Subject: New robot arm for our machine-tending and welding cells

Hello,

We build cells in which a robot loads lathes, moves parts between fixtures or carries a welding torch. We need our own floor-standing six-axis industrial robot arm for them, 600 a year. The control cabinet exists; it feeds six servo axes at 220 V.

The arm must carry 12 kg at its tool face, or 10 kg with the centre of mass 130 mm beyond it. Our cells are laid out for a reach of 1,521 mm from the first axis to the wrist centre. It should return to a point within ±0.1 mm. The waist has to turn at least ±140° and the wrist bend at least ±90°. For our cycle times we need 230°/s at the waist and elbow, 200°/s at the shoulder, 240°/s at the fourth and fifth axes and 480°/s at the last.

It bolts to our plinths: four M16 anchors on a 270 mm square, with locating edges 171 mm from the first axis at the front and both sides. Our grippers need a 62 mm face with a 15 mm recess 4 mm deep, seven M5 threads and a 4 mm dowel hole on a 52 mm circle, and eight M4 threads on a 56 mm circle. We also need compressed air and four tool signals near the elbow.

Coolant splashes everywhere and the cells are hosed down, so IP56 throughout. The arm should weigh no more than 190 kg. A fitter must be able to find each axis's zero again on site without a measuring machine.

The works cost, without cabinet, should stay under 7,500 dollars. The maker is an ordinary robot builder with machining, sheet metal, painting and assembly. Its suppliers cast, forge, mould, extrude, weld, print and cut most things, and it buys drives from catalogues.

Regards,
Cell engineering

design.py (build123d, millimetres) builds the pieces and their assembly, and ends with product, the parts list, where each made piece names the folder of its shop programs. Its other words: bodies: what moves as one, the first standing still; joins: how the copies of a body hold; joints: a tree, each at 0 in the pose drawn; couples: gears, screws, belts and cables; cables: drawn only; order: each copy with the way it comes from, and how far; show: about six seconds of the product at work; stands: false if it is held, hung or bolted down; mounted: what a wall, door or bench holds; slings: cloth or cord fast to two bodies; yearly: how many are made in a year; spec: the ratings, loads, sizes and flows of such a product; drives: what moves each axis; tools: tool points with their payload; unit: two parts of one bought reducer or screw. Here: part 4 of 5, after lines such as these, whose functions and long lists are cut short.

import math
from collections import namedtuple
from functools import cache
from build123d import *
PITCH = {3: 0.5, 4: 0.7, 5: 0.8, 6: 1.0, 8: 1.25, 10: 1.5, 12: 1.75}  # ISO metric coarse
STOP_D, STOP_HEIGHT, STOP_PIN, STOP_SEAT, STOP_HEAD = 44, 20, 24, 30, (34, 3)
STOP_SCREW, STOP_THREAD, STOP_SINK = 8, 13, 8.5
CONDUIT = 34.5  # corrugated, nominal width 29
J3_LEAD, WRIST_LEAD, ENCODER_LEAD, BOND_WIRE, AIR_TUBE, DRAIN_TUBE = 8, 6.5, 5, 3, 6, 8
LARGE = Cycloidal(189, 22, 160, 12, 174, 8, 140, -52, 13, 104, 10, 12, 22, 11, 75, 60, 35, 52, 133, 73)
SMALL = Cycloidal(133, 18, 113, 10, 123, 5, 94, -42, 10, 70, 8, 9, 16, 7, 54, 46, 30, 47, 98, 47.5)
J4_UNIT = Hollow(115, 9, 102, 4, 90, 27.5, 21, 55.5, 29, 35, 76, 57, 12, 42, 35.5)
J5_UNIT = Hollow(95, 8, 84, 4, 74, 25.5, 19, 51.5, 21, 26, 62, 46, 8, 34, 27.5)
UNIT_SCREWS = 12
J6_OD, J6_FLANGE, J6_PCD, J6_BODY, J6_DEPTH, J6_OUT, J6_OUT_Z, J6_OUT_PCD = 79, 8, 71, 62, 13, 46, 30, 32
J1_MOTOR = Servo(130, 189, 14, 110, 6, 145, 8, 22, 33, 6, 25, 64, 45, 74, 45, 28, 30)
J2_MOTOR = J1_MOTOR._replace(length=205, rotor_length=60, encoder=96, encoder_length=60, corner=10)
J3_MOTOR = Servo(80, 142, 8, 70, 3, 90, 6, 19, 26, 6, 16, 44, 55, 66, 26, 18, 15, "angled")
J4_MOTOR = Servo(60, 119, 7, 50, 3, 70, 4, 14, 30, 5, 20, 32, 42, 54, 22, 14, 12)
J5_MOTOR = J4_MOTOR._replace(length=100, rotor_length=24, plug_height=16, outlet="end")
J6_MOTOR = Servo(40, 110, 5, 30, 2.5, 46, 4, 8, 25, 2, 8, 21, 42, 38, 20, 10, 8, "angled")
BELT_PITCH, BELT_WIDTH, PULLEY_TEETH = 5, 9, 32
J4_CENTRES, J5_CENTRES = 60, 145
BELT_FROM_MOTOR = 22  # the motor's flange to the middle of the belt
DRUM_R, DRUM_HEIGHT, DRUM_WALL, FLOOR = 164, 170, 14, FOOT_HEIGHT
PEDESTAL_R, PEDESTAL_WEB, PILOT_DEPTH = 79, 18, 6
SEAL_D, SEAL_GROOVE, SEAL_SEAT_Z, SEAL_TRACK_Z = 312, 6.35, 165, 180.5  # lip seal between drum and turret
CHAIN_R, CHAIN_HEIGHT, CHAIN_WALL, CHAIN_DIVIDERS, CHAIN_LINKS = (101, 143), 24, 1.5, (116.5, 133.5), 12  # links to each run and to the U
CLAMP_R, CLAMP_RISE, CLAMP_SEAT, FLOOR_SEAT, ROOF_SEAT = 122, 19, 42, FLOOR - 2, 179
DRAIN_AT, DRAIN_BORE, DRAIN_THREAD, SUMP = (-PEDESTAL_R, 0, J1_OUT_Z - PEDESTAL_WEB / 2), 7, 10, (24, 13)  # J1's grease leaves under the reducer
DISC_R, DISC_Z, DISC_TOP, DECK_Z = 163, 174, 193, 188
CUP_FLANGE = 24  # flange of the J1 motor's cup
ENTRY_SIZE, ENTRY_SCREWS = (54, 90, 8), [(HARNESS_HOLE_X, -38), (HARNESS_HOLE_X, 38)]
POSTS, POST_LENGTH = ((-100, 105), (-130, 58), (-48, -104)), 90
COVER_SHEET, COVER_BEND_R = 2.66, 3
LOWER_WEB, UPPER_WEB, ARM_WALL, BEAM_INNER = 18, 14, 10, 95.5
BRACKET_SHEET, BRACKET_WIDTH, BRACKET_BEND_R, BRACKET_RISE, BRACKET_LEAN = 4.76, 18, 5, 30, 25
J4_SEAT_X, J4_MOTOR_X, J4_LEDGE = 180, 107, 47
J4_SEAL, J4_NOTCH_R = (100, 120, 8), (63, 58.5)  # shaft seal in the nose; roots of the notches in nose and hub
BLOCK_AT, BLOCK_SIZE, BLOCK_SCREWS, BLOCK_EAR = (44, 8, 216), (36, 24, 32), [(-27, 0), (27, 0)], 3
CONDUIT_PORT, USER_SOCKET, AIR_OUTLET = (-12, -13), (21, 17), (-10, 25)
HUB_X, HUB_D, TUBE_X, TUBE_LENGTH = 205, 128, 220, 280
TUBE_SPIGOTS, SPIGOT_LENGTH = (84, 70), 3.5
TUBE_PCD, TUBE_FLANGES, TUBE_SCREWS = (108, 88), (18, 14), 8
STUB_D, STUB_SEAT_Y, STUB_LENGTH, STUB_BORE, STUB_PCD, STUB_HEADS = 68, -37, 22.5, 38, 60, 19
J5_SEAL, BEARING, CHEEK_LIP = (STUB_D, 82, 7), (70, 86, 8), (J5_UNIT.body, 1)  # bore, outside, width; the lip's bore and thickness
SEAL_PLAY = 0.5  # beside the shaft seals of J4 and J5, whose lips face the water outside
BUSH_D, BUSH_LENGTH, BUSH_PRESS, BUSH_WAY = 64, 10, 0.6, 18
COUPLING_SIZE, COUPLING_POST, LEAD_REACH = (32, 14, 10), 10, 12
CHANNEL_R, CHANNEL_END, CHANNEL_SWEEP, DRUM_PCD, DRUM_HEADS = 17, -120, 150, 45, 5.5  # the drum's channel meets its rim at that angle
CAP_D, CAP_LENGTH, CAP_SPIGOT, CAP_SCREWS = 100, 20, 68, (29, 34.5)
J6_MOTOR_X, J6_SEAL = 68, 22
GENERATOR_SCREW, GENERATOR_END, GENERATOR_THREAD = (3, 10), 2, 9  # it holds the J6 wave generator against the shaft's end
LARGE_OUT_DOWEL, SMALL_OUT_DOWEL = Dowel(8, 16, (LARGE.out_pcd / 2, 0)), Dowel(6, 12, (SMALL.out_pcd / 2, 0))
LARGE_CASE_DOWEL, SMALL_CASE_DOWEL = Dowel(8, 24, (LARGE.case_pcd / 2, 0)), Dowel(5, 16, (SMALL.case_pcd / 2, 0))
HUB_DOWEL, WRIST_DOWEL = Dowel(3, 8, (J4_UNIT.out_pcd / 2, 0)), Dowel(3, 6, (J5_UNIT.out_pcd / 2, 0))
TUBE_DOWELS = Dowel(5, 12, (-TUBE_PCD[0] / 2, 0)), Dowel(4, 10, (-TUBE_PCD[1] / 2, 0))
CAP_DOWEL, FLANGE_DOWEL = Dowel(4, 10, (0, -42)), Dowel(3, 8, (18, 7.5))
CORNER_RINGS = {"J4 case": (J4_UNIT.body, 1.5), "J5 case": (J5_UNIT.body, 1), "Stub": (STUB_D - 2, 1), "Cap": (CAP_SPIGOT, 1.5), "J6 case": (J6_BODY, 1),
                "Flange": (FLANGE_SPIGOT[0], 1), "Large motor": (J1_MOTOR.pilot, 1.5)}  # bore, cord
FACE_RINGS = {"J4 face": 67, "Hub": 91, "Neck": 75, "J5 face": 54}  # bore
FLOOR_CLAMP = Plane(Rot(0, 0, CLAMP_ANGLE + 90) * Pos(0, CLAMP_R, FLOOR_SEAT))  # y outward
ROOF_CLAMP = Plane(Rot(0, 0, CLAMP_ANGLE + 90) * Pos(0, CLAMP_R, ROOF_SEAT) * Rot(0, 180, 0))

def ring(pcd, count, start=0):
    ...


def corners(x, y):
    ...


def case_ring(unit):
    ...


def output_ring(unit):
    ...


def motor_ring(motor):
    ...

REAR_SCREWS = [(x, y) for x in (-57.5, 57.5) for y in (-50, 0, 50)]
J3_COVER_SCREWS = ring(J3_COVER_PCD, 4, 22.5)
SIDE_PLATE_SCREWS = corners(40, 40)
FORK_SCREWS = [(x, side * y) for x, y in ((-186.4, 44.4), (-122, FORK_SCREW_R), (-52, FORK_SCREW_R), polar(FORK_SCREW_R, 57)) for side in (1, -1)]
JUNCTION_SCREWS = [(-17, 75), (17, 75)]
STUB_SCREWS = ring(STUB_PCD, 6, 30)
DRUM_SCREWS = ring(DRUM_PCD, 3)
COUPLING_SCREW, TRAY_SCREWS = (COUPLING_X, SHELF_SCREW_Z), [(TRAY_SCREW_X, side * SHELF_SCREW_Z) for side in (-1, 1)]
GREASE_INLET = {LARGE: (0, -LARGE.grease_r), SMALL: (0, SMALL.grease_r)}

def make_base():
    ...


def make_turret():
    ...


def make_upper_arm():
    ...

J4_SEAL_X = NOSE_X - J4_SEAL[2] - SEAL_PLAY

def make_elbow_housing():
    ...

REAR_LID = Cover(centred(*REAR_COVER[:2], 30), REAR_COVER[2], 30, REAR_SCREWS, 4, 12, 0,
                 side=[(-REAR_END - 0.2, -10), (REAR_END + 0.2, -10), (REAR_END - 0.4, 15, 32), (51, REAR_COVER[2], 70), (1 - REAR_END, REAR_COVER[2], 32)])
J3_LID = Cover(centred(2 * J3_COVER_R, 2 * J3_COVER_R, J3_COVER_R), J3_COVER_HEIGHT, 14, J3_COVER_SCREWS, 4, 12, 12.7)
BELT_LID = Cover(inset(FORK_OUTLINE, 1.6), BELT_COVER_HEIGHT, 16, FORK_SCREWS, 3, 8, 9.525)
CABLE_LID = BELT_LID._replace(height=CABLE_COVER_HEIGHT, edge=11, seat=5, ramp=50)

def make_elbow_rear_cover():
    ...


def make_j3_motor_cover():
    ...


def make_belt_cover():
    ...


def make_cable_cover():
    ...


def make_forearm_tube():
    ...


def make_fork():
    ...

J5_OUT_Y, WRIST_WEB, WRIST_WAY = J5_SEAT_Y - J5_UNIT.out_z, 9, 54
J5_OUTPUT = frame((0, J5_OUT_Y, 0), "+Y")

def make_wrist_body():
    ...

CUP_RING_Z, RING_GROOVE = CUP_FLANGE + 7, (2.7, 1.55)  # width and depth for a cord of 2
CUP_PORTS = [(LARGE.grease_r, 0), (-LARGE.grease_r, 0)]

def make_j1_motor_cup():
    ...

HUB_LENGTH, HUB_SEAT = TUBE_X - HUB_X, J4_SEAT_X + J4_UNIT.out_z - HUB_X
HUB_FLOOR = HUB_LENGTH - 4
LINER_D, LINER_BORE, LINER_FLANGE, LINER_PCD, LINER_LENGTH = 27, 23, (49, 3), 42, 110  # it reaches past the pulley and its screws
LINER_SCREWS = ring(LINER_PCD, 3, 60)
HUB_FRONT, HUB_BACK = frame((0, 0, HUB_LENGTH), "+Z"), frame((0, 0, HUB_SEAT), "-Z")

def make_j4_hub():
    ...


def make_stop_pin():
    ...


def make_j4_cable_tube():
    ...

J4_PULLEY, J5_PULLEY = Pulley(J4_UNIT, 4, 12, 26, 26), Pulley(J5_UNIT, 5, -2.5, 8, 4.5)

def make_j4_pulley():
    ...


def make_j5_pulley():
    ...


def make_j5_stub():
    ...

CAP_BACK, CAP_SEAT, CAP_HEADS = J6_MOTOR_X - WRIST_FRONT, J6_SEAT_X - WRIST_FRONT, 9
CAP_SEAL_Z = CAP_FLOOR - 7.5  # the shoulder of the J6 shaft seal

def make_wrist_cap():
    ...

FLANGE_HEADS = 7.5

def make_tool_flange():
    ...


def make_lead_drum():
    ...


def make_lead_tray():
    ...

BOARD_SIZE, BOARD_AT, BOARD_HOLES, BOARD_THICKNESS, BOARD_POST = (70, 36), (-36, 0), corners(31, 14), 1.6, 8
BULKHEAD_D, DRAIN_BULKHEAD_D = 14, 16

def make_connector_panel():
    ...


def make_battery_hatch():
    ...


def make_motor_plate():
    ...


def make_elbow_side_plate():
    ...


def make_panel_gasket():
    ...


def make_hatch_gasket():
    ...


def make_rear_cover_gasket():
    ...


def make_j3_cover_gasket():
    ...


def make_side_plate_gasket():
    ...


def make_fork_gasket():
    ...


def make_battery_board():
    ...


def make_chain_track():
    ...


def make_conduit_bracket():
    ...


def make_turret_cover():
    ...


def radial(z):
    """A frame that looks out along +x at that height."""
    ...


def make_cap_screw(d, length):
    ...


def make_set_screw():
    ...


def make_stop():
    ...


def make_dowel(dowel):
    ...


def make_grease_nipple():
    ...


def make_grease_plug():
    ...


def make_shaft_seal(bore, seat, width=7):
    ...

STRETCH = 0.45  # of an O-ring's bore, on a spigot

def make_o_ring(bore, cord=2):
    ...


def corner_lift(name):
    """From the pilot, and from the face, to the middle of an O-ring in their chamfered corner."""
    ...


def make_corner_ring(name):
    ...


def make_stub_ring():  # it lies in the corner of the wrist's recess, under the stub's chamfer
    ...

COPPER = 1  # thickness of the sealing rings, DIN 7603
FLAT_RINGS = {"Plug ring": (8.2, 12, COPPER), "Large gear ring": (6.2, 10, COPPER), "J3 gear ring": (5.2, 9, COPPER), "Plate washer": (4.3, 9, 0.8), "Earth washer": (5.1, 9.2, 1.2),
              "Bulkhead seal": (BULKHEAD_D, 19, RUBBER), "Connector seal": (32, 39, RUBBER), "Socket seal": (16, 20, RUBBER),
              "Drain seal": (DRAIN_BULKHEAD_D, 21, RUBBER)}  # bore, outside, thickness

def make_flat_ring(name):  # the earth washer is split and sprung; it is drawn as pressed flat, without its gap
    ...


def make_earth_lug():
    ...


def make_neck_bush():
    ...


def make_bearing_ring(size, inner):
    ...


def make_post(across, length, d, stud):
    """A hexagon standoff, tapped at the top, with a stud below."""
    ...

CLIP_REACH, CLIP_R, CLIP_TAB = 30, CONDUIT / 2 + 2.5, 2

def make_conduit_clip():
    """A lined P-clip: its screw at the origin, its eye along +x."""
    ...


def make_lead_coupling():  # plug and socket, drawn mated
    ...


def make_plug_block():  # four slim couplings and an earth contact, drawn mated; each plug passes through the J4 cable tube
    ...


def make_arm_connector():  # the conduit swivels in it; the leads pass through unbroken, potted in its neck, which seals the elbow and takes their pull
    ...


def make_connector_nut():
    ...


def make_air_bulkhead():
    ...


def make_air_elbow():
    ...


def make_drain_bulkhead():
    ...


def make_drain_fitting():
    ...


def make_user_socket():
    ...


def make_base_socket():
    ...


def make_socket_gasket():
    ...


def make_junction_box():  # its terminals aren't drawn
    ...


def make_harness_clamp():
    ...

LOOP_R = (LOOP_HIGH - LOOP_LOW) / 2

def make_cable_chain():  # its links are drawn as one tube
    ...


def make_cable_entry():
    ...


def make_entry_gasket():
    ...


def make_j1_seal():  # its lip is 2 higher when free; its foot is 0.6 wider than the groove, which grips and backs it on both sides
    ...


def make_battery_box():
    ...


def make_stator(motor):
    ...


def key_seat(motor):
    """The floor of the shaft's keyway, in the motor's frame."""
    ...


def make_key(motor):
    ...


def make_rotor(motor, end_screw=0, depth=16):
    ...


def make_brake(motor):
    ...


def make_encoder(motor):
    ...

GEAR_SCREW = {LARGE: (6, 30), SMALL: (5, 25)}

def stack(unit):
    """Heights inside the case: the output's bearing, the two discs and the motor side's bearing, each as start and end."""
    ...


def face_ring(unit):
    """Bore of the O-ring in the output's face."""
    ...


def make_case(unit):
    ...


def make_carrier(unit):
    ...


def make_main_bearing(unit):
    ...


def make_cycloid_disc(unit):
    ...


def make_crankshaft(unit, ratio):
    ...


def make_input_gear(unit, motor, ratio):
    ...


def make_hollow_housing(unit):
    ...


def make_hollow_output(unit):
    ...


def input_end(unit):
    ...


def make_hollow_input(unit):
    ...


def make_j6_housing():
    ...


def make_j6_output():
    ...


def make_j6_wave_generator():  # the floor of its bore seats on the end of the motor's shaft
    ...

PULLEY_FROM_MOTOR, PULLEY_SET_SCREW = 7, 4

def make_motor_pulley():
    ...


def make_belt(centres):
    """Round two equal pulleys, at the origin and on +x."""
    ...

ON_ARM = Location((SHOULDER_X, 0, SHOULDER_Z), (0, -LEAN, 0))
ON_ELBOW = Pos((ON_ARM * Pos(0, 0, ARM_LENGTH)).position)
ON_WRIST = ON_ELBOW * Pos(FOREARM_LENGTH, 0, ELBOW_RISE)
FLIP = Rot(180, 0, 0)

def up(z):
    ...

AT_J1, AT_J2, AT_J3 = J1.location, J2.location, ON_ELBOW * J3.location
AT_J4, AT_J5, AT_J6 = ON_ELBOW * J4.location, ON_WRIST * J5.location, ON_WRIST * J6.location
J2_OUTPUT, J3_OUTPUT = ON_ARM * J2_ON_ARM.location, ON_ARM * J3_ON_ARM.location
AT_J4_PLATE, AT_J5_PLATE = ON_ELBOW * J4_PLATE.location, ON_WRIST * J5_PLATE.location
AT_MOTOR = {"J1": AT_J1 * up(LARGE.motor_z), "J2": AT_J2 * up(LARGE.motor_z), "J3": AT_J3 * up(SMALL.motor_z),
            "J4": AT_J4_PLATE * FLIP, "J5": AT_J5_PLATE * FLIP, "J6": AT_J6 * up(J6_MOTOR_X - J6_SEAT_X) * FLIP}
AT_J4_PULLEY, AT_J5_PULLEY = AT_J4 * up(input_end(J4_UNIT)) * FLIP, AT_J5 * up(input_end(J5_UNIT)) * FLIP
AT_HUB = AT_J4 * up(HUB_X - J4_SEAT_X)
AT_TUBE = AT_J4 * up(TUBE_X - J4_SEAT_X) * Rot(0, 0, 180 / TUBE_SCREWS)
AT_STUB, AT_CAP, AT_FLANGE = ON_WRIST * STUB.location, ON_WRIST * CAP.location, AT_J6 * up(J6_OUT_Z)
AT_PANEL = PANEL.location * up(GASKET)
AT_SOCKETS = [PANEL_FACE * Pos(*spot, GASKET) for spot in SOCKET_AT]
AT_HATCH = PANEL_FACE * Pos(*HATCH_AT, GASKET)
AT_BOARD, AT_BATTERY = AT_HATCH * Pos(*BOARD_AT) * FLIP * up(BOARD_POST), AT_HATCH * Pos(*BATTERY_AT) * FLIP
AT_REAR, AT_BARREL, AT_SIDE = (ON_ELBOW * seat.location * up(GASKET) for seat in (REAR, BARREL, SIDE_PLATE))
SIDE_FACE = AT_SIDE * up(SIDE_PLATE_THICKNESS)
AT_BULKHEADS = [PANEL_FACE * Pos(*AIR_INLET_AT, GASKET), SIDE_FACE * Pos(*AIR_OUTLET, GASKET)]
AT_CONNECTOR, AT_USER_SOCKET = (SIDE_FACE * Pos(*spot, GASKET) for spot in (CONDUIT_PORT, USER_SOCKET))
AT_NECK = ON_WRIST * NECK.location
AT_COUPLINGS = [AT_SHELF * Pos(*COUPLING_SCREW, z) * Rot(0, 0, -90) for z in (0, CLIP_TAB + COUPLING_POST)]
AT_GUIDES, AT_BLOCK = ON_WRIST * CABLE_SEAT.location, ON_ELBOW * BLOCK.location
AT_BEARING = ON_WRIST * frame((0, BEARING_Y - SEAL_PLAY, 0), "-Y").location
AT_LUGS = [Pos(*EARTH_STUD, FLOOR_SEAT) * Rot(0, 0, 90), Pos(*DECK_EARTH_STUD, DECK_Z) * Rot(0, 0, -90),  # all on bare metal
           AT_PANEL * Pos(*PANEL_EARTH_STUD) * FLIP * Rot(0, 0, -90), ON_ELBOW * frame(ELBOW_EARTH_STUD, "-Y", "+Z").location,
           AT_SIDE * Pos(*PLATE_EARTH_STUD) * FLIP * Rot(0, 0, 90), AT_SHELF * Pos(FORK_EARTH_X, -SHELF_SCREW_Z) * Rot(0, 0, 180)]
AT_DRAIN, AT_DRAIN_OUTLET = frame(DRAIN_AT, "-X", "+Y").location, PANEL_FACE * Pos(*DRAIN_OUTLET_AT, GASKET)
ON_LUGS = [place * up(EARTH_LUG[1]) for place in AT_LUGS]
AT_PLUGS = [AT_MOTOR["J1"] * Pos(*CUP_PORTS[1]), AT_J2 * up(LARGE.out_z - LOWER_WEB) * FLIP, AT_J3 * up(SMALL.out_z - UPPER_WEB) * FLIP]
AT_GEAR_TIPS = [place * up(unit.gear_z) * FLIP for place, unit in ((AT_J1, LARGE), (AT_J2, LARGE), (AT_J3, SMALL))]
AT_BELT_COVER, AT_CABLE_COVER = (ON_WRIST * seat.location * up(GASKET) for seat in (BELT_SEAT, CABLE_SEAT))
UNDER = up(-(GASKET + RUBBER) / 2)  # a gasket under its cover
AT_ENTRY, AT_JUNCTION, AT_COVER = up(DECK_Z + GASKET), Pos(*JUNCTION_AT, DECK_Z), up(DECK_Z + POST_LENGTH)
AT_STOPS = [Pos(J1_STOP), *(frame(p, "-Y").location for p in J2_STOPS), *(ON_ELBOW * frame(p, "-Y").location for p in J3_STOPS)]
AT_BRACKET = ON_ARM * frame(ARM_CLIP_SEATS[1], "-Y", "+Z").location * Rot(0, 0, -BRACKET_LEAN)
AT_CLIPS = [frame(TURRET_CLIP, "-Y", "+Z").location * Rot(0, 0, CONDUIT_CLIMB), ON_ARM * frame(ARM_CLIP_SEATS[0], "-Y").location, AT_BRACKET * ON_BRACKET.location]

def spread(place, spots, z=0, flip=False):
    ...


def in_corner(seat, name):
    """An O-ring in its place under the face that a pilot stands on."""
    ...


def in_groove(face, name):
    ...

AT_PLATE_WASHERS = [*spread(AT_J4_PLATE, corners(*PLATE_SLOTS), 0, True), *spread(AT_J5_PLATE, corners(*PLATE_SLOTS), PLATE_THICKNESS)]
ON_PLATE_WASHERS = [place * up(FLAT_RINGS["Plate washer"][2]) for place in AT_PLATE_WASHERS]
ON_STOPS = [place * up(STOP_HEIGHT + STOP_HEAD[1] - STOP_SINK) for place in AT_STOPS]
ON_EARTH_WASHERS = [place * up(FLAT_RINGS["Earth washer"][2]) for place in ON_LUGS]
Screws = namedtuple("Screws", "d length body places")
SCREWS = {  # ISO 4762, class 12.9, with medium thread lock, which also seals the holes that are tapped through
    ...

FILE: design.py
    "J1 output screw": Screws(10, 30, "base", spread(AT_J1, output_ring(LARGE), LARGE.out_z - PEDESTAL_WEB, True)),
    "J1 case screw": Screws(8, 60, "turret", spread(AT_J1, case_ring(LARGE), -LARGE.flange, True)),
    "J1 motor screw": Screws(8, 25, "turret", spread(AT_MOTOR["J1"], motor_ring(J1_MOTOR), J1_MOTOR.flange)),
    "J1 gear screw": Screws(*GEAR_SCREW[LARGE], "J1 rotor", [AT_GEAR_TIPS[0] * up(COPPER)]),
    "J2 case screw": Screws(8, 35, "turret", spread(AT_J2, case_ring(LARGE), -LARGE.flange, True)),
    "J2 motor screw": Screws(8, 25, "turret", spread(AT_MOTOR["J2"], motor_ring(J2_MOTOR), J2_MOTOR.flange)),
    "J2 gear screw": Screws(*GEAR_SCREW[LARGE], "J2 rotor", [AT_GEAR_TIPS[1] * up(COPPER)]),
    "J2 stop screw": Screws(STOP_SCREW, 55, "turret", ON_STOPS[1:3]),
    "Turret earth screw": Screws(5, 10, "turret", ON_EARTH_WASHERS[1:2]),
    "Junction screw": Screws(5, 12, "turret", spread(AT_JUNCTION, JUNCTION_SCREWS, 4)),
    "Cable entry screw": Screws(5, 16, "turret", spread(AT_ENTRY, ENTRY_SCREWS, ENTRY_SIZE[2])),
    "Turret cover screw": Screws(6, 12, "turret", spread(AT_COVER, POSTS, COVER_SHEET)),
    "Turret clip screw": Screws(6, 12, "turret", [AT_CLIPS[0] * up(CLIP_TAB)]),
    "J2 output screw": Screws(10, 30, "upper arm", spread(J2_OUTPUT, output_ring(LARGE), LARGE.out_z - LOWER_WEB, True)),
    "J3 output screw": Screws(8, 25, "upper arm", spread(J3_OUTPUT, output_ring(SMALL), SMALL.out_z - UPPER_WEB, True)),
    "Arm clip screw": Screws(6, 10, "upper arm", [place * up(CLIP_TAB) for place in AT_CLIPS[1:]]),
    "Bracket screw": Screws(6, 12, "upper arm", [AT_BRACKET * up(BRACKET_SHEET)]),
    "J3 case screw": Screws(5, 30, "elbow", spread(AT_J3, case_ring(SMALL), -SMALL.flange, True)),
    "J3 motor screw": Screws(6, 20, "elbow", spread(AT_MOTOR["J3"], motor_ring(J3_MOTOR), J3_MOTOR.flange)),
    "J3 gear screw": Screws(*GEAR_SCREW[SMALL], "J3 rotor", [AT_GEAR_TIPS[2] * up(COPPER)]),
    "J3 stop screw": Screws(STOP_SCREW, 55, "elbow", ON_STOPS[3:]),
    "J3 cover screw": Screws(4, 20, "elbow", spread(AT_BARREL, J3_COVER_SCREWS, J3_LID.seat)),
    "Rear cover screw": Screws(4, 20, "elbow", spread(AT_REAR, REAR_SCREWS, REAR_LID.seat)),
    "Side plate screw": Screws(4, 12, "elbow", spread(SIDE_FACE, SIDE_PLATE_SCREWS)),
    "Elbow earth screw": Screws(5, 10, "elbow", ON_EARTH_WASHERS[3:4]),
    "Side plate earth screw": Screws(5, 8, "elbow", ON_EARTH_WASHERS[4:5]),
    "Plug block screw": Screws(4, 12, "elbow", spread(AT_BLOCK, BLOCK_SCREWS, BLOCK_EAR)),
    "J4 case screw": Screws(4, 20, "elbow", spread(AT_J4, ring(J4_UNIT.pcd, UNIT_SCREWS), J4_UNIT.flange)),
    "J4 motor screw": Screws(4, 12, "elbow", spread(AT_MOTOR["J4"], motor_ring(J4_MOTOR), J4_MOTOR.flange)),
    "J4 plate screw": Screws(4, 12, "elbow", ON_PLATE_WASHERS[:4]),
    "J4 pulley screw": Screws(3, 30, "J4 input", spread(AT_J4_PULLEY, ring(J4_UNIT.in_pcd, 6), J4_PULLEY.seat)),
    "J4 output screw": Screws(4, 20, "forearm", spread(AT_HUB, output_ring(J4_UNIT), HUB_FLOOR)),
    "Cable tube screw": Screws(3, 12, "forearm", spread(AT_HUB, LINER_SCREWS, HUB_FLOOR + LINER_FLANGE[1])),
    "Tube rear screw": Screws(6, 30, "forearm", spread(AT_TUBE, ring(TUBE_PCD[0], TUBE_SCREWS), TUBE_FLANGES[0])),
    "Tube front screw": Screws(5, 25, "forearm", spread(AT_TUBE, ring(TUBE_PCD[1], TUBE_SCREWS), TUBE_LENGTH - TUBE_FLANGES[1], True)),
    "J5 case screw": Screws(4, 16, "forearm", spread(AT_J5, ring(J5_UNIT.pcd, UNIT_SCREWS), 0, True)),
    "J5 motor screw": Screws(4, 12, "forearm", spread(AT_MOTOR["J5"], motor_ring(J5_MOTOR), J5_MOTOR.flange)),
    "J5 plate screw": Screws(4, 12, "forearm", ON_PLATE_WASHERS[4:]),
    "J5 pulley screw": Screws(3, 8, "J5 input", spread(AT_J5_PULLEY, ring(J5_UNIT.in_pcd, 6), J5_PULLEY.seat)),
    "Shelf screw": Screws(4, 8, "forearm", [AT_COUPLINGS[1] * up(CLIP_TAB)]),
    "Tray screw": Screws(4, 30, "forearm", spread(AT_GUIDES, TRAY_SCREWS)),
    "Fork earth screw": Screws(5, 10, "forearm", ON_EARTH_WASHERS[5:]),
    "Belt cover screw": Screws(3, 16, "forearm", spread(AT_BELT_COVER, FORK_SCREWS, BELT_LID.seat)),
    "Cable cover screw": Screws(3, 12, "forearm", spread(AT_CABLE_COVER, FORK_SCREWS, CABLE_LID.seat)),
    "J5 output screw": Screws(4, 14, "wrist", spread(AT_J5, output_ring(J5_UNIT), J5_UNIT.out_z + WRIST_WEB)),
    "Stub screw": Screws(3, 25, "wrist", spread(AT_STUB, STUB_SCREWS, STUB_HEADS)),
    "Drum screw": Screws(3, 12, "wrist", spread(AT_GUIDES, DRUM_SCREWS, DRUM_HEADS)),
    "Wrist cap screw": Screws(4, 16, "wrist", spread(AT_CAP, corners(*CAP_SCREWS), CAP_HEADS)),
    "J6 case screw": Screws(4, 14, "wrist", spread(AT_J6, ring(J6_PCD, 8, 22.5), J6_FLANGE)),
    "J6 motor screw": Screws(4, 14, "wrist", spread(AT_MOTOR["J6"], motor_ring(J6_MOTOR), J6_MOTOR.flange)),
    "J6 generator screw": Screws(*GENERATOR_SCREW, "J6 rotor", [AT_J6 * up(GENERATOR_END)]),
    "Flange screw": Screws(5, 14, "flange", spread(AT_FLANGE, ring(J6_OUT_PCD, 8), FLANGE_HEADS))}
Pinned = namedtuple("Pinned", "dowel body host face turn", defaults=(Pos(),))  # host: the piece that it is pressed into, above the face unless it is flipped
DOWELS = {
    "J1 output dowel": Pinned(LARGE_OUT_DOWEL, "base", "Base", AT_J1 * up(LARGE.out_z), FLIP),
    "J1 case dowel": Pinned(LARGE_CASE_DOWEL, "turret", "J1 motor cup", AT_J1),
    "J1 cup dowel": Pinned(LARGE_CASE_DOWEL, "turret", "J1 motor cup", AT_J1 * up(CUP_FLANGE), FLIP),
    "J2 case dowel": Pinned(LARGE_CASE_DOWEL, "turret", "Turret", AT_J2),
    "J2 output dowel": Pinned(LARGE_OUT_DOWEL, "upper arm", "Upper arm", J2_OUTPUT * up(LARGE.out_z), FLIP),
    "J3 output dowel": Pinned(SMALL_OUT_DOWEL, "upper arm", "Upper arm", J3_OUTPUT * up(SMALL.out_z), FLIP),
    "J3 case dowel": Pinned(SMALL_CASE_DOWEL, "elbow", "Elbow housing", AT_J3),
    "J4 output dowel": Pinned(HUB_DOWEL, "forearm", "J4 hub", AT_HUB * up(HUB_SEAT)),
    "Tube rear dowel": Pinned(TUBE_DOWELS[0], "forearm", "J4 hub", AT_HUB * up(HUB_LENGTH), FLIP),
    "Tube front dowel": Pinned(TUBE_DOWELS[1], "forearm", "Fork", AT_NECK, FLIP),
    "J5 output dowel": Pinned(WRIST_DOWEL, "wrist", "Wrist body", AT_J5 * up(J5_UNIT.out_z)),
    "Wrist cap dowel": Pinned(CAP_DOWEL, "wrist", "Wrist body", AT_CAP, FLIP),
    "Flange dowel": Pinned(FLANGE_DOWEL, "flange", "Tool flange", AT_FLANGE)}
MOTORS = {"J1": J1_MOTOR, "J2": J2_MOTOR, "J3": J3_MOTOR, "J4": J4_MOTOR, "J5": J5_MOTOR, "J6": J6_MOTOR}
RATIO = {"J1": 81, "J2": 121, "J3": 105, "J4": 80, "J5": 80, "J6": 50}


def screws(name):
    return [place * make_cap_screw(*SCREWS[name][:2]) for place in SCREWS[name].places]


def pinned(name):
    dowel, *_, face, turn = DOWELS[name]
    outward = Rot(0, 0, math.degrees(math.atan2(*dowel.spot[::-1])))
    return face * Pos(*dowel.spot) * outward * turn * up(-dowel.length / 2) * make_dowel(dowel)


def bearings(place, unit):
    return [place * up(stack(unit)[k][0]) * make_main_bearing(unit) for k in (0, 3)]


def discs(place, unit):
    return [place * up(stack(unit)[k][0]) * make_cycloid_disc(unit) for k in (1, 2)]


def each(places, piece):
    return [place * piece for place in places]


def seal_seat(place, unit, motor):
    return place * up(unit.motor_z - motor.pilot_length - 8.5)


def key_place(axis):
    return AT_MOTOR[axis] * key_seat(MOTORS[axis]).location


AT_MOTOR_PULLEYS = [plate * up(PULLEY_FROM_MOTOR) for plate in (AT_J4_PLATE, AT_J5_PLATE)]

if __name__ == "__main__":
    assembly = Compound(children=[
        Pos() * make_base(),  # Base-1
        AT_PANEL * UNDER * make_panel_gasket(),  # Panel gasket-1
        AT_PANEL * make_connector_panel(),  # Connector panel-1
        *each([place * UNDER for place in AT_SOCKETS], make_socket_gasket()),  # Socket gasket
        AT_SOCKETS[0] * make_base_socket(),  # Power inlet-1
        AT_SOCKETS[1] * make_base_socket(),  # Encoder socket-1
        *each(AT_BULKHEADS, make_air_bulkhead()),  # Air bulkhead
        *each([place * UNDER for place in AT_BULKHEADS], make_flat_ring("Bulkhead seal")),  # Bulkhead seal
        AT_HATCH * UNDER * make_hatch_gasket(),  # Hatch gasket-1
        AT_HATCH * make_battery_hatch(),  # Battery hatch-1
        *each(spread(AT_BOARD, BOARD_HOLES, -BOARD_POST), make_post(5.5, BOARD_POST, 3, 3)),  # Board post
        AT_BOARD * make_battery_board(),  # Battery board-1
        AT_BATTERY * make_battery_box(),  # Encoder battery-1
        *each([FLOOR_CLAMP.location, ROOF_CLAMP.location], make_harness_clamp()),  # Harness clamp
        up(FLOOR) * make_chain_track(),  # Chain track-1
        Pos() * make_cable_chain(),  # Cable chain-1
        AT_DRAIN * make_drain_fitting(),  # Drain fitting-1
        AT_DRAIN_OUTLET * UNDER * make_flat_ring("Drain seal"),  # Drain seal-1
        AT_DRAIN_OUTLET * make_drain_bulkhead(),  # Drain bulkhead-1
        *each(AT_LUGS, make_earth_lug()),  # Earth lug
        *each(ON_LUGS, make_flat_ring("Earth washer")),  # Earth washer
        up(SEAL_SEAT_Z) * make_j1_seal(),  # J1 seal-1
        AT_ENTRY * UNDER * make_entry_gasket(),  # Entry gasket-1
        AT_ENTRY * make_cable_entry(),  # Cable entry-1
        *each(AT_STOPS, make_stop()),  # Stop
        *each(AT_STOPS, make_stop_pin()),  # Stop pin

        # J1
        AT_J1 * make_case(LARGE),  # J1 reducer case-1
        AT_J1 * make_carrier(LARGE),  # J1 reducer carrier-1
        *bearings(AT_J1, LARGE),  # J1 main bearing
        *discs(AT_J1, LARGE),  # J1 cycloid disc
        *each(spread(AT_J1, ring(LARGE.crank_pcd, 3)), make_crankshaft(LARGE, RATIO["J1"])),  # J1 crankshaft
        AT_J1 * make_input_gear(LARGE, J1_MOTOR, RATIO["J1"]),  # J1 input gear-1
        AT_J1 * make_j1_motor_cup(),  # J1 motor cup-1
        AT_MOTOR["J1"] * make_stator(J1_MOTOR),  # J1 motor stator-1
        AT_MOTOR["J1"] * make_rotor(J1_MOTOR, GEAR_SCREW[LARGE][0]),  # J1 motor rotor-1
        AT_MOTOR["J1"] * make_brake(J1_MOTOR),  # J1 brake-1
        AT_MOTOR["J1"] * make_encoder(J1_MOTOR),  # J1 encoder-1
        Pos() * make_turret(),  # Turret-1
        *each(spread(up(DECK_Z), POSTS), make_post(10, POST_LENGTH, 6, 10)),  # Cover post
        AT_COVER * make_turret_cover(),  # Turret cover-1
        AT_JUNCTION * make_junction_box(),  # Junction box-1
        *each(AT_CLIPS, make_conduit_clip()),  # Conduit clip
        # J2
        AT_J2 * make_case(LARGE),  # J2 reducer case-1
        J2_OUTPUT * make_carrier(LARGE),  # J2 reducer carrier-1
        *bearings(AT_J2, LARGE),  # J2 main bearing
        *discs(J2_OUTPUT, LARGE),  # J2 cycloid disc
        *each(spread(J2_OUTPUT, ring(LARGE.crank_pcd, 3)), make_crankshaft(LARGE, RATIO["J2"])),  # J2 crankshaft
        AT_J2 * make_input_gear(LARGE, J2_MOTOR, RATIO["J2"]),  # J2 input gear-1
        AT_MOTOR["J2"] * make_stator(J2_MOTOR),  # J2 motor stator-1
        AT_MOTOR["J2"] * make_rotor(J2_MOTOR, GEAR_SCREW[LARGE][0]),  # J2 motor rotor-1
        AT_MOTOR["J2"] * make_brake(J2_MOTOR),  # J2 brake-1
        AT_MOTOR["J2"] * make_encoder(J2_MOTOR),  # J2 encoder-1
        *each([key_place("J1"), key_place("J2")], make_key(J1_MOTOR)),  # Large key
        *each([seal_seat(place, LARGE, J1_MOTOR) for place in (AT_J1, AT_J2)], make_shaft_seal(LARGE.hub, LARGE.seal)),  # Large shaft seal
        *each([AT_J1 * up(5), AT_J2 * up(5), AT_J1 * up(CUP_RING_Z)], make_o_ring(LARGE.pilot - 4 + STRETCH)),  # Large case O-ring
        *each([place * up(LARGE.out_z + 0.78) for place in (AT_J1, AT_J2)], make_o_ring(face_ring(LARGE))),  # Large face O-ring
        *each([place * up(-corner_lift("Large motor")) for place in (AT_MOTOR["J1"], AT_MOTOR["J2"])], make_corner_ring("Large motor")),  # Large motor O-ring
        ON_ARM * make_upper_arm(),  # Upper arm-1
        AT_BRACKET * make_conduit_bracket(),  # Conduit bracket-1
        # J3
        AT_J3 * make_case(SMALL),  # J3 reducer case-1
        J3_OUTPUT * make_carrier(SMALL),  # J3 reducer carrier-1
        *bearings(AT_J3, SMALL),  # J3 main bearing
        *discs(J3_OUTPUT, SMALL),  # J3 cycloid disc
        *each(spread(J3_OUTPUT, ring(SMALL.crank_pcd, 3)), make_crankshaft(SMALL, RATIO["J3"])),  # J3 crankshaft
        AT_J3 * make_input_gear(SMALL, J3_MOTOR, RATIO["J3"]),  # J3 input gear-1
        AT_MOTOR["J3"] * make_stator(J3_MOTOR),  # J3 motor stator-1
        AT_MOTOR["J3"] * make_rotor(J3_MOTOR, GEAR_SCREW[SMALL][0]),  # J3 motor rotor-1
        AT_MOTOR["J3"] * make_brake(J3_MOTOR),  # J3 brake-1
        AT_MOTOR["J3"] * make_encoder(J3_MOTOR),  # J3 encoder-1
        key_place("J3") * make_key(J3_MOTOR),  # J3 key-1
        seal_seat(AT_J3, SMALL, J3_MOTOR) * make_shaft_seal(SMALL.hub, SMALL.seal),  # J3 shaft seal-1
        AT_J3 * up(5) * make_o_ring(SMALL.pilot - 4 + STRETCH),  # J3 case O-ring-1
        AT_J3 * up(SMALL.out_z + 0.78) * make_o_ring(face_ring(SMALL)),  # J3 face O-ring-1
        *each([AT_MOTOR["J1"] * Pos(*CUP_PORTS[0]), AT_MOTOR["J2"] * Pos(*GREASE_INLET[LARGE]), AT_MOTOR["J3"] * Pos(*GREASE_INLET[SMALL])], make_grease_nipple()),  # Grease nipple
        *each(AT_PLUGS, make_flat_ring("Plug ring")),  # Plug ring
        *each([place * up(COPPER) for place in AT_PLUGS], make_grease_plug()),  # Grease plug
        *each(AT_GEAR_TIPS[:2], make_flat_ring("Large gear ring")),  # Large gear ring
        AT_GEAR_TIPS[2] * make_flat_ring("J3 gear ring"),  # J3 gear ring-1
        ON_ELBOW * make_elbow_housing(),  # Elbow housing-1
        AT_BARREL * UNDER * make_j3_cover_gasket(),  # J3 cover gasket-1
        AT_BARREL * make_j3_motor_cover(),  # J3 motor cover-1
        AT_REAR * UNDER * make_rear_cover_gasket(),  # Rear cover gasket-1
        AT_REAR * make_elbow_rear_cover(),  # Elbow rear cover-1
        AT_SIDE * UNDER * make_side_plate_gasket(),  # Side plate gasket-1
        AT_SIDE * make_elbow_side_plate(),  # Elbow side plate-1
        AT_CONNECTOR * UNDER * make_flat_ring("Connector seal"),  # Connector seal-1
        AT_CONNECTOR * make_arm_connector(),  # Arm connector-1
        AT_SIDE * Pos(*CONDUIT_PORT) * make_connector_nut(),  # Connector nut-1
        AT_USER_SOCKET * UNDER * make_flat_ring("Socket seal"),  # Socket seal-1
        AT_USER_SOCKET * make_user_socket(),  # Tool signal socket-1
        AT_BULKHEADS[1] * make_air_elbow(),  # Air elbow-1
        AT_BLOCK * make_plug_block(),  # Wrist plug block-1
        # J4
        AT_J4 * make_hollow_housing(J4_UNIT),  # J4 reducer housing-1
        AT_J4 * make_hollow_output(J4_UNIT),  # J4 reducer output-1
        AT_J4 * make_hollow_input(J4_UNIT),  # J4 wave generator-1
        in_corner(AT_J4, "J4 case"),  # J4 case O-ring-1
        AT_J4_PULLEY * make_j4_pulley(),  # J4 pulley-1
        AT_J4_PLATE * up(BELT_FROM_MOTOR) * make_belt(J4_CENTRES),  # J4 belt-1
        AT_MOTOR["J4"] * make_stator(J4_MOTOR),  # J4 motor stator-1
        AT_MOTOR["J4"] * make_rotor(J4_MOTOR),  # J4 motor rotor-1
        AT_MOTOR["J4"] * make_brake(J4_MOTOR),  # J4 brake-1
        AT_MOTOR["J4"] * make_encoder(J4_MOTOR),  # J4 encoder-1
        *each([AT_J4_PLATE, AT_J5_PLATE], make_motor_plate()),  # Motor plate
        *each(AT_PLATE_WASHERS, make_flat_ring("Plate washer")),  # Plate washer
        *each(AT_MOTOR_PULLEYS, make_motor_pulley()),  # Motor pulley
        *each([place * radial(PULLEY_SET_SCREW).location * up(14) for place in AT_MOTOR_PULLEYS], make_set_screw()),  # Pulley set screw
        *each([key_place("J4"), key_place("J5")], make_key(J4_MOTOR)),  # Pulley key
        AT_HUB * make_j4_hub(),  # J4 hub-1
        AT_J4 * up(J4_SEAL_X + J4_SEAL[2] - J4_SEAT_X) * FLIP * make_shaft_seal(*J4_SEAL),  # J4 seal-1
        in_groove(AT_HUB * HUB_BACK.location, "J4 face"),  # J4 face O-ring-1
        in_groove(AT_HUB * HUB_FRONT.location, "Hub"),  # Hub O-ring-1
        AT_HUB * up(HUB_FLOOR) * make_j4_cable_tube(),  # J4 cable tube-1
        AT_TUBE * make_forearm_tube(),  # Forearm tube-1
        # J5
        ON_WRIST * make_fork(),  # Fork-1
        in_groove(AT_NECK, "Neck"),  # Neck O-ring-1
        AT_NECK * up(-SPIGOT_LENGTH - BUSH_LENGTH) * make_neck_bush(),  # Neck bush-1
        in_corner(AT_J5 * up(J5_UNIT.flange) * FLIP, "J5 case"),  # J5 case O-ring-1
        AT_J5 * make_hollow_housing(J5_UNIT),  # J5 reducer housing-1
        AT_J5 * make_hollow_output(J5_UNIT),  # J5 reducer output-1
        AT_J5 * make_hollow_input(J5_UNIT),  # J5 wave generator-1
        AT_J5_PULLEY * make_j5_pulley(),  # J5 pulley-1
        AT_J5_PLATE * Pos(-J5_CENTRES, 0, BELT_FROM_MOTOR) * make_belt(J5_CENTRES),  # J5 belt-1
        AT_MOTOR["J5"] * make_stator(J5_MOTOR),  # J5 motor stator-1
        AT_MOTOR["J5"] * make_rotor(J5_MOTOR),  # J5 motor rotor-1
        AT_MOTOR["J5"] * make_brake(J5_MOTOR),  # J5 brake-1
        AT_MOTOR["J5"] * make_encoder(J5_MOTOR),  # J5 encoder-1
        AT_STUB * make_j5_stub(),  # J5 stub-1
        AT_STUB * up(corner_lift("Stub")) * make_stub_ring(),  # Stub O-ring-1
        AT_BEARING * up(-SEAL_PLAY - J5_SEAL[2]) * make_shaft_seal(*J5_SEAL),  # J5 seal-1
        AT_BEARING * make_bearing_ring(BEARING, True),  # J5 support bearing inner ring-1
        AT_BEARING * make_bearing_ring(BEARING, False),  # J5 support bearing outer ring-1
        AT_GUIDES * make_lead_drum(),  # Lead drum-1
        AT_GUIDES * make_lead_tray(),  # Lead tray-1
        *each([AT_BELT_COVER * UNDER, AT_CABLE_COVER * UNDER], make_fork_gasket()),  # Fork gasket
        AT_BELT_COVER * make_belt_cover(),  # Belt cover-1
        AT_CABLE_COVER * make_cable_cover(),  # Cable cover-1
        # J6
        ON_WRIST * make_wrist_body(),  # Wrist body-1
        in_groove(ON_WRIST * J5_OUTPUT.location, "J5 face"),  # J5 face O-ring-1
        in_corner(AT_CAP, "Cap"),  # Cap O-ring-1
        AT_CAP * make_wrist_cap(),  # Wrist cap-1
        in_corner(AT_J6, "J6 case"),  # J6 case O-ring-1
        AT_J6 * make_j6_housing(),  # J6 reducer housing-1
        AT_J6 * make_j6_output(),  # J6 reducer output-1
        AT_J6 * make_j6_wave_generator(),  # J6 wave generator-1
        AT_MOTOR["J6"] * make_stator(J6_MOTOR),  # J6 motor stator-1
        AT_MOTOR["J6"] * make_rotor(J6_MOTOR, GENERATOR_SCREW[0], GENERATOR_THREAD),  # J6 motor rotor-1
        AT_MOTOR["J6"] * make_brake(J6_MOTOR),  # J6 brake-1
        AT_MOTOR["J6"] * make_encoder(J6_MOTOR),  # J6 encoder-1
        key_place("J6") * make_key(J6_MOTOR),  # J6 key-1
        AT_CAP * up(CAP_SEAL_Z + 7) * FLIP * make_shaft_seal(J6_MOTOR.shaft, J6_SEAL),  # J6 shaft seal-1
        AT_COUPLINGS[0] * make_lead_coupling(),  # J6 power plug-1
        AT_COUPLINGS[0] * up(CLIP_TAB) * make_post(7, COUPLING_POST, 4, 10),  # Coupling post-1
        AT_COUPLINGS[1] * make_lead_coupling(),  # J6 signal plug-1
        in_corner(AT_FLANGE, "Flange"),  # Flange O-ring-1
        AT_FLANGE * make_tool_flange(),  # Tool flange-1
        # dowels
        pinned("J1 output dowel"),  # J1 output dowel-1
        pinned("J1 case dowel"),  # J1 case dowel-1
        pinned("J1 cup dowel"),  # J1 cup dowel-1
        pinned("J2 case dowel"),  # J2 case dowel-1
        pinned("J2 output dowel"),  # J2 output dowel-1
        pinned("J3 output dowel"),  # J3 output dowel-1
        pinned("J3 case dowel"),  # J3 case dowel-1
        pinned("J4 output dowel"),  # J4 output dowel-1
        pinned("Tube rear dowel"),  # Tube rear dowel-1
        pinned("Tube front dowel"),  # Tube front dowel-1
        pinned("J5 output dowel"),  # J5 output dowel-1
        pinned("Wrist cap dowel"),  # Wrist cap dowel-1
        pinned("Flange dowel"),  # Flange dowel-1
        # screws
        *screws("Panel screw"),  # Panel screw
        *screws("Socket screw"),  # Socket screw
        *screws("Hatch screw"),  # Hatch screw
        *screws("Board screw"),  # Board screw
        *screws("Battery screw"),  # Battery screw
        *screws("Harness clamp screw"),  # Harness clamp screw
        *screws("Track screw"),  # Track screw
        *screws("Base earth screw"),  # Base earth screw
        *screws("Turret earth screw"),  # Turret earth screw
        *screws("Panel earth screw"),  # Panel earth screw
        *screws("Elbow earth screw"),  # Elbow earth screw
        *screws("Side plate earth screw"),  # Side plate earth screw
        *screws("Fork earth screw"),  # Fork earth screw
        *screws("Turret clamp screw"),  # Turret clamp screw
        *screws("Shelf screw"),  # Shelf screw
        *screws("Tray screw"),  # Tray screw
        *screws("Cable entry screw"),  # Cable entry screw
        *screws("J1 stop screw"),  # J1 stop screw
        *screws("J1 output screw"),  # J1 output screw
        *screws("J1 case screw"),  # J1 case screw
        *screws("J1 motor screw"),  # J1 motor screw
        *screws("J1 gear screw"),  # J1 gear screw
        *screws("J2 case screw"),  # J2 case screw
        *screws("J2 motor screw"),  # J2 motor screw
        *screws("J2 gear screw"),  # J2 gear screw
        *screws("J2 stop screw"),  # J2 stop screw
        *screws("Junction screw"),  # Junction screw
        *screws("Turret cover screw"),  # Turret cover screw
        *screws("Turret clip screw"),  # Turret clip screw
        *screws("J2 output screw"),  # J2 output screw
        *screws("J3 output screw"),  # J3 output screw
        *screws("Arm clip screw"),  # Arm clip screw
        *screws("Bracket screw"),  # Bracket screw
        *screws("J3 case screw"),  # J3 case screw
        *screws("J3 motor screw"),  # J3 motor screw
        *screws("J3 gear screw"),  # J3 gear screw
        *screws("J3 stop screw"),  # J3 stop screw
        *screws("J3 cover screw"),  # J3 cover screw
        *screws("Rear cover screw"),  # Rear cover screw
        *screws("Side plate screw"),  # Side plate screw
        *screws("Plug block screw"),  # Plug block screw
        *screws("J4 case screw"),  # J4 case screw
        *screws("J4 motor screw"),  # J4 motor screw
        *screws("J4 plate screw"),  # J4 plate screw
        *screws("J4 pulley screw"),  # J4 pulley screw
        *screws("J4 output screw"),  # J4 output screw
        *screws("Cable tube screw"),  # Cable tube screw
        *screws("Tube rear screw"),  # Tube rear screw
        *screws("Tube front screw"),  # Tube front screw
        *screws("J5 case screw"),  # J5 case screw
        *screws("J5 motor screw"),  # J5 motor screw
        *screws("J5 plate screw"),  # J5 plate screw
        *screws("J5 pulley screw"),  # J5 pulley screw
        *screws("Stub screw"),  # Stub screw
        *screws("Drum screw"),  # Drum screw
        *screws("Belt cover screw"),  # Belt cover screw
        *screws("Cable cover screw"),  # Cable cover screw
        *screws("J5 output screw"),  # J5 output screw
        *screws("Wrist cap screw"),  # Wrist cap screw
        *screws("J6 case screw"),  # J6 case screw
        *screws("J6 motor screw"),  # J6 motor screw
        *screws("J6 generator screw"),  # J6 generator screw
        *screws("Flange screw"),  # Flange screw
    ])


# ---------------------------------------------------------------- the product
YELLOW, BLACK = "#ecc91f paint", "#2b2b2d paint"
IRON, CAST_ALUMINIUM, ALUMINIUM, SHEET = "ductile iron", "aluminium A356", "aluminium 6061-T6", "mild steel S235"
MADE = {
    "Base": (IRON, YELLOW), "Turret": (IRON, YELLOW), "Upper arm": (IRON, YELLOW),
    "Elbow housing": (CAST_ALUMINIUM, YELLOW), "Elbow rear cover": (CAST_ALUMINIUM, YELLOW), "J3 motor cover": (CAST_ALUMINIUM, YELLOW),
    "Forearm tube": (CAST_ALUMINIUM, YELLOW), "Fork": (CAST_ALUMINIUM, YELLOW), "Belt cover": (CAST_ALUMINIUM, YELLOW),
    "Cable cover": (CAST_ALUMINIUM, YELLOW), "Wrist body": (CAST_ALUMINIUM, YELLOW),
    "J1 motor cup": (ALUMINIUM, "aluminium"), "J4 hub": (ALUMINIUM, YELLOW), "Wrist cap": (ALUMINIUM, YELLOW),
    "J4 pulley": (ALUMINIUM, "aluminium"), "J5 pulley": (ALUMINIUM, "aluminium"), "J4 cable tube": ("acetal (POM)", "white plastic"),
    "J5 stub": ("steel C45", "nickel"), "Tool flange": ("alloy steel 42CrMo4", "blackened steel"),
    "Stop pin": ("alloy steel 42CrMo4", YELLOW), "Conduit bracket": (SHEET, BLACK), "Chain track": ("acetal (POM)", "white plastic"),
    "Lead drum": ("PA12", "white plastic"), "Lead tray": ("PA12", "white plastic"),
    "Connector panel": (SHEET, YELLOW), "Battery hatch": (SHEET, YELLOW), "Motor plate": (SHEET, "zinc steel"),
    "Elbow side plate": (SHEET, BLACK), "Turret cover": ("steel DC01", BLACK), "Battery board": ("FR4", "green plastic"),
    **{name + " gasket": ("rubber NBR", "black rubber") for name in ("Panel", "Hatch", "Rear cover", "J3 cover", "Side plate", "Fork")}}
COUNT = {"Socket gasket": 2, "Air bulkhead": 2, "Bulkhead seal": 2, "Board post": 4, "Cover post": 3,
         **{f"{axis} {part}": count for axis in ("J1", "J2", "J3") for part, count in (("main bearing", 2), ("cycloid disc", 2), ("crankshaft", 3))},
         **{name: len(row.places) for name, row in SCREWS.items()}}


def copies(*names):
    """The copies of these pieces; a name that ends in a number is that copy alone."""
    return [copy for name in names for copy in ([name] if name.rpartition("-")[2].isdigit() else (f"{name}-{k + 1}" for k in range(COUNT.get(name, 1))))]


def bought(name, material, finish, grams, threads=()):
    return {"bought": name, "material": material, "finish": finish, "grams": round(grams, 1), **({"threads": list(threads)} if threads else {})}


def thread(d, start, end, spots=((0, 0),), male=False, pitch=0):
    return [{"male": male, "d": d, "pitch": pitch or PITCH[d], "from": [x, y, start], "to": [x, y, end]} for x, y in spots]


MOTOR_DATA = {  # watts, rated and peak N m, brake N m, grams
    "J1": (1500, 4.8, 14.3, 12, 7600), "J2": (2000, 6.4, 19.1, 12, 8800), "J3": (1000, 3.18, 9.5, 3.8, 3200),
    "J4": (400, 1.27, 3.8, 1.5, 1500), "J5": (200, 0.64, 1.9, 1.5, 1200), "J6": (150, 0.48, 1.43, 0.5, 750)}
CYCLOIDAL = {"J1": (LARGE, 80, 784, 2150, 9300), "J2": (LARGE, 80, 784, 2150, 9300), "J3": (SMALL, 25, 245, 784, 3800)}  # size, rated N m, tilting N m, grams


def motor_pieces(axis):
    motor, (watts, rated, peak, brake, grams) = MOTORS[axis], MOTOR_DATA[axis]
    name = f"AC servo motor, {motor.frame} frame, 220 V, {watts} W, {rated} N m rated, {peak} N m peak, 3000 rpm rated, 5000 rpm top, 24 V brake {brake} N m, 23-bit absolute encoder, PTC thermal protector"
    screw, depth = (GEAR_SCREW[CYCLOIDAL[axis][0]][0], 16) if axis in CYCLOIDAL else (GENERATOR_SCREW[0], GENERATOR_THREAD)
    end = thread(screw, -motor.shaft_length, depth - motor.shaft_length) if axis in (*CYCLOIDAL, "J6") else ()
    return {f"{axis} motor stator": bought(name, "aluminium, steel and copper", "#3a3b3d paint", 0.62 * grams),
            f"{axis} motor rotor": bought(name, "steel", "bright steel", 0.2 * grams, end),
            f"{axis} brake": bought(name, "steel", "zinc steel", 0.12 * grams),
            f"{axis} encoder": bought(name, "aluminium", "#3a3b3d paint", 0.06 * grams)}


def cycloidal_pieces(axis):
    unit, size, rated, tilting, grams = CYCLOIDAL[axis]
    name = f"two-stage cycloidal reducer, size {size}, {RATIO[axis]} to 1, {rated} N m, main bearings for {tilting} N m of tilt"
    holes = thread(unit.out_screw, unit.out_z, unit.out_z + 1.6 * unit.out_screw, output_ring(unit))
    return {f"{axis} reducer case": bought(name, "ductile iron", YELLOW, 0.3 * grams),
            f"{axis} reducer carrier": bought(name, "ductile iron", "grey steel", 0.38 * grams, holes),
            f"{axis} main bearing": bought(name, "bearing steel", "ground steel", 0.05 * grams),
            f"{axis} cycloid disc": bought(name, "bearing steel", "bright steel", 0.06 * grams),
            f"{axis} crankshaft": bought(name, "alloy steel", "blackened steel", 0.025 * grams),
            f"{axis} input gear": bought(name, "alloy steel", "bright steel", 0.025 * grams)}


def hollow_pieces(axis, unit, size, rated, tilting, grams):
    name = f"strain wave reducer size {size} with hollow input shaft {unit.bore} and crossed roller output bearing for {tilting} N m of tilt, {RATIO[axis]} to 1, {rated} N m"
    return {f"{axis} reducer housing": bought(name, "alloy steel", "grey steel", grams[0]),
            f"{axis} reducer output": bought(name, "bearing steel", "bright steel", grams[1], thread(4, unit.out_z, unit.out_z - 6, output_ring(unit))),
            f"{axis} wave generator": bought(name, "alloy steel", "bright steel", grams[2], thread(3, input_end(unit), input_end(unit) + 4.5, ring(unit.in_pcd, 6)))}


def key_piece(motor):
    return bought(f"parallel key DIN6885 A {motor.key} x {motor.key} x {motor.key_length}, steel C45", "steel C45", "bright steel", 0.0075 * motor.key ** 2 * motor.key_length)


def dowel_piece(dowel):
    return bought(f"diamond locating pin {dowel.d} x {dowel.length}, shank p6, hardened and ground steel", "alloy steel", "ground steel", 0.0055 * dowel.d ** 2 * dowel.length)


def belt_piece(centres):
    length = 2 * centres + PULLEY_TEETH * BELT_PITCH
    name = f"timing belt HTD 5M, {BELT_PITCH} mm pitch, {BELT_WIDTH} wide, endless, {length} long, {length // BELT_PITCH} teeth"
    return {**bought(name, "rubber", "black rubber", 0.03 * length), "flexible": True}


def copper_ring(name):
    bore, outside, thickness = FLAT_RINGS[name]
    return bought(f"flat sealing ring DIN 7603 {bore:.0f} x {outside} x {thickness}, copper, for M{bore:.0f}", "copper, annealed", "copper", 0.007 * (outside ** 2 - bore ** 2))


def rubber_ring(name):
    bore, outside, thickness = FLAT_RINGS[name]
    return bought(f"flat sealing ring {bore} x {outside} x {thickness}, NBR", "rubber NBR", "black rubber", 0.001 * (outside ** 2 - bore ** 2))


SCREW_FINISH = {**dict.fromkeys(("J2 case screw", "J3 case screw", "J2 stop screw", "J3 stop screw"), YELLOW),  # painted with the arm
                **dict.fromkeys(("J2 output screw", "J3 output screw"), "grey steel")}
J6_NAME = f"strain wave reducer, cup unit 17 with crossed roller output bearing, {RATIO['J6']} to 1, 16 N m"
BEARING_NAME = "thin section bearing {} x {} x {}, radial, sealed, 5.6 kN".format(*BEARING)
PIECES = {
    **{name: {"folder": name.lower().replace(" ", "_"), "material": material, "finish": finish} for name, (material, finish) in MADE.items()},
    **{name: {"bought": f"ISO4762 M{row.d}x{row.length}", "finish": SCREW_FINISH.get(name, "blackened steel")} for name, row in SCREWS.items()},
    **{name: dowel_piece(row.dowel) for name, row in DOWELS.items()},
    **{name: piece for axis in MOTORS for name, piece in motor_pieces(axis).items()},
    **{name: piece for axis in CYCLOIDAL for name, piece in cycloidal_pieces(axis).items()},
    **hollow_pieces("J4", J4_UNIT, 25, 63, 258, (1428, 420, 200)), **hollow_pieces("J5", J5_UNIT, 20, 34, 187, (938, 276, 130)),
    "J6 reducer housing": bought(J6_NAME, "alloy steel", YELLOW, 430),
    "J6 reducer output": bought(J6_NAME, "bearing steel", "blackened steel", 200, thread(5, J6_OUT_Z, J6_OUT_Z - 8, ring(J6_OUT_PCD, 8))),
    "J6 wave generator": bought(J6_NAME, "alloy steel", "bright steel", 60),
    "Large key": key_piece(J1_MOTOR), "J3 key": key_piece(J3_MOTOR), "Pulley key": key_piece(J4_MOTOR), "J6 key": key_piece(J6_MOTOR),
    "J4 belt": belt_piece(J4_CENTRES), "J5 belt": belt_piece(J5_CENTRES),
    "Motor pulley": bought(f"timing pulley HTD 5M, {PULLEY_TEETH} teeth, {BELT_WIDTH} mm belt, bore {J4_MOTOR.shaft}, keyway", "aluminium 6061", "aluminium", 70,
                           [{"male": False, "d": 4, "pitch": PITCH[4], "from": [9.3, 0, PULLEY_SET_SCREW], "to": [15, 0, PULLEY_SET_SCREW]}]),
    "Pulley set screw": {"bought": "ISO4026 M4x5"},
    "J5 support bearing inner ring": bought(BEARING_NAME, "bearing steel", "ground steel", 42),
    "J5 support bearing outer ring": bought(BEARING_NAME, "bearing steel", "ground steel", 48),
    "J4 seal": bought("rotary shaft seal {} x {} x {}, type AS with dust lip, NBR".format(*J4_SEAL), "rubber NBR", "black rubber", 42),
    "J5 seal": bought("rotary shaft seal {} x {} x {}, type AS with dust lip, NBR".format(*J5_SEAL), "rubber NBR", "black rubber", 18),
    "J6 shaft seal": bought(f"rotary shaft seal {J6_MOTOR.shaft} x {J6_SEAL} x 7, type A, fkm", "rubber FKM", "black rubber", 4),
    "Large shaft seal": bought(f"rotary shaft seal {LARGE.hub} x {LARGE.seal} x 7, type A, fkm", "rubber FKM", "black rubber", 18),
    "J3 shaft seal": bought(f"rotary shaft seal {SMALL.hub} x {SMALL.seal} x 7, type A, fkm", "rubber FKM", "black rubber", 15),
    "Large case O-ring": {"bought": f"ORING {LARGE.pilot - 4}x2"}, "Large face O-ring": {"bought": f"ORING {face_ring(LARGE)}x2"},
    "J3 case O-ring": {"bought": f"ORING {SMALL.pilot - 4}x2"}, "J3 face O-ring": {"bought": f"ORING {face_ring(SMALL)}x2"},
    **{name + " O-ring": {"bought": f"ORING {pilot}x{cord}"} for name, (pilot, cord) in CORNER_RINGS.items()},
    **{name + " O-ring": {"bought": f"ORING {bore}x2"} for name, bore in FACE_RINGS.items()},
    **{name: copper_ring(name) for name in ("Plug ring", "Large gear ring", "J3 gear ring")},
    **{name: rubber_ring(name) for name in ("Bulkhead seal", "Connector seal", "Socket seal", "Drain seal")},
    "Plate washer": {"bought": "ISO7089 M4"},
    "Earth lug": bought("bare ring terminal 4 mm2, M5", "copper, tinned", "tin", 1.5),
    "Earth washer": bought("spring lock washer M5, DIN 127 B, 5.1 x 9.2 x 1.2", "spring steel", "zinc steel", 0.4),
    "Neck bush": bought(f"split multi-hole cable grommet {BUSH_D} x {BUSH_LENGTH} for five leads of {BOND_WIRE} to {WRIST_LEAD} mm, NBR", "rubber NBR", "black rubber", 38),
    "Grease nipple": bought("hydraulic grease nipple with ball check, M8x1 taper thread", "zinc steel", "zinc steel", 4.4, thread(8, 0, -5.5, male=True, pitch=1)),
    "Grease plug": bought("screw plug DIN908 M8x1, steel, hexagon socket 4", "mild steel S235", "zinc steel", 5.1, thread(8, 0, -8, male=True, pitch=1)),
    "Stop": bought(f"stop buffer, sleeve {STOP_D} x {STOP_PIN} x {STOP_HEIGHT}, polyurethane 95 Shore A", "polyurethane", "#d9b81e plastic", 25),
    "Cover post": bought(f"hexagon standoff M6 x {POST_LENGTH}, male-female, 10 across flats, steel", "zinc steel", "zinc steel", 60,
                         thread(6, 0, -10, male=True) + thread(6, POST_LENGTH, POST_LENGTH - 12)),
    "Board post": bought(f"hexagon standoff M3 x {BOARD_POST}, male-female, brass", "brass", "brass", 1.6, thread(3, 0, -3, male=True) + thread(3, BOARD_POST, BOARD_POST - 6)),
    "Conduit clip": bought(f"conduit holder for {CONDUIT} mm, one M6 fixing, rubber-lined steel", "zinc steel", "black rubber", 26),
    "Coupling post": bought(f"hexagon standoff M4 x {COUPLING_POST}, male-female, brass", "brass", "brass", 3.6, thread(4, 0, -10, male=True) + thread(4, COUPLING_POST, COUPLING_POST - 8)),
    "Wrist plug block": bought("panel connector block with strain reliefs: two 6-pole couplings, 600 V, 9 A, two 9-pole, 50 V, 3 A, and an earth contact, each keyed and latched",
                               "PA6 V0", "black plastic", 34),
    "J6 power plug": bought("wire-to-wire connector, plug and socket with mounting foot, 6 poles, keyed and latched, 600 V, 9 A", "PA6 V0", "white plastic", 8),
    "J6 signal plug": bought("wire-to-wire connector, plug and socket with mounting foot, 9 poles, keyed and latched, 50 V, 3 A", "PA6 V0", "black plastic", 8),
    "Arm connector": bought(f"straight swivel conduit fitting M32x1.5 for {CONDUIT} mm conduit, potted on the leads of the harness, IP67", "PA6", "black plastic", 40,
                            thread(32, 0, -12, male=True, pitch=1.5)),
    "Connector nut": bought("lock nut M32x1.5 for circular connectors", "brass", "nickel", 14, thread(32, 0, -5, pitch=1.5)),
    "Air bulkhead": bought("push-in bulkhead union, 6 mm tube, M14x1, 10 bar", "brass", "nickel", 26, thread(BULKHEAD_D, 0, -18, male=True, pitch=1)),
    "Air elbow": bought("push-in stem elbow, 6 mm stem, 6 mm tube, 10 bar", "PBT", "white plastic", 5),
    "Drain fitting": bought("push-in fitting, 8 mm tube, M10x1 taper thread, hexagon socket 6", "brass", "nickel", 16, thread(DRAIN_THREAD, 0, -7, male=True, pitch=1)),
    "Drain bulkhead": bought("push-in bulkhead union with blanking plug, 8 mm tube, M16x1, 10 bar", "brass", "nickel", 38, thread(DRAIN_BULKHEAD_D, 0, -18, male=True, pitch=1)),
    "Tool signal socket": bought("M12 panel socket, 8 poles, keyed, M16 fixing thread, 30 V, 2 A, IP67", "brass, nickel plated", "nickel", 21, thread(16, 0, -15, male=True, pitch=1.5)),
    "Power inlet": bought("power inlet, heavy-duty connector 16B, bulkhead housing, keyed 42-pole modular insert, 500 V, 40 A, IP66", "aluminium", "grey paint", 320),
    "Encoder socket": bought("heavy-duty connector 16B, bulkhead housing, keyed 72-pole insert, 50 V, 10 A, IP66", "aluminium", "grey paint", 320),
    "Socket gasket": bought("flange gasket for a bulkhead housing 16B, NBR", "rubber NBR", "black rubber", 2.4),
    "Junction box": bought("harness junction box with keyed plugs inside, eight cable glands M12 to M25 and a conduit gland, 500 V, 40 A, IP66", "PA6", "black plastic", 520),
    "Harness clamp": bought("end bracket of a circular cable chain, with latch and split clamp for 6, 12 and 15 mm, two M5 fixings", "PA6", "black plastic", 12),
    "Cable chain": bought(f"circular cable chain, self-supporting, {CHAIN_R[1] - CHAIN_R[0]} x {CHAIN_HEIGHT}, three chambers, mean radius {CLAMP_R}, bend radius {LOOP_R:.0f}, {3 * CHAIN_LINKS} links",
                          "PA6", "black plastic", 150),

    "Cable entry": bought("split cable entry plate with sealing grommets for 6, 12 and 15 mm and strain relief, IP66", "PA6", "black plastic", 42),
    "Entry gasket": bought("flange gasket for a cable entry plate, NBR", "rubber NBR", "black rubber", 3),
    "J1 seal": bought(f"axial lip seal {SEAL_D} mm, NBR", "rubber NBR", "black rubber", 75),
    "Encoder battery": bought("encoder battery box, 2 x ER14505 lithium primary cells in parallel, 3.6 V, 5.2 Ah, keyed plug", "PA6", "black plastic", 62)}


def fixed_motor(axis):
    return f"{axis} motor stator", f"{axis} brake", f"{axis} encoder"


def case_side(axis):
    return f"{axis} reducer case", f"{axis} main bearing", *fixed_motor(axis)


def output_side(axis):
    return f"{axis} reducer carrier", f"{axis} cycloid disc", f"{axis} crankshaft"


def stops(*numbers):
    return [f"{name}-{k}" for k in numbers for name in ("Stop", "Stop pin")]


def earthed(*numbers):
    return [f"{name}-{k}" for k in numbers for name in ("Earth lug", "Earth washer")]


ON_SHELF = ["J6 power plug", "Coupling post", "J6 signal plug"]
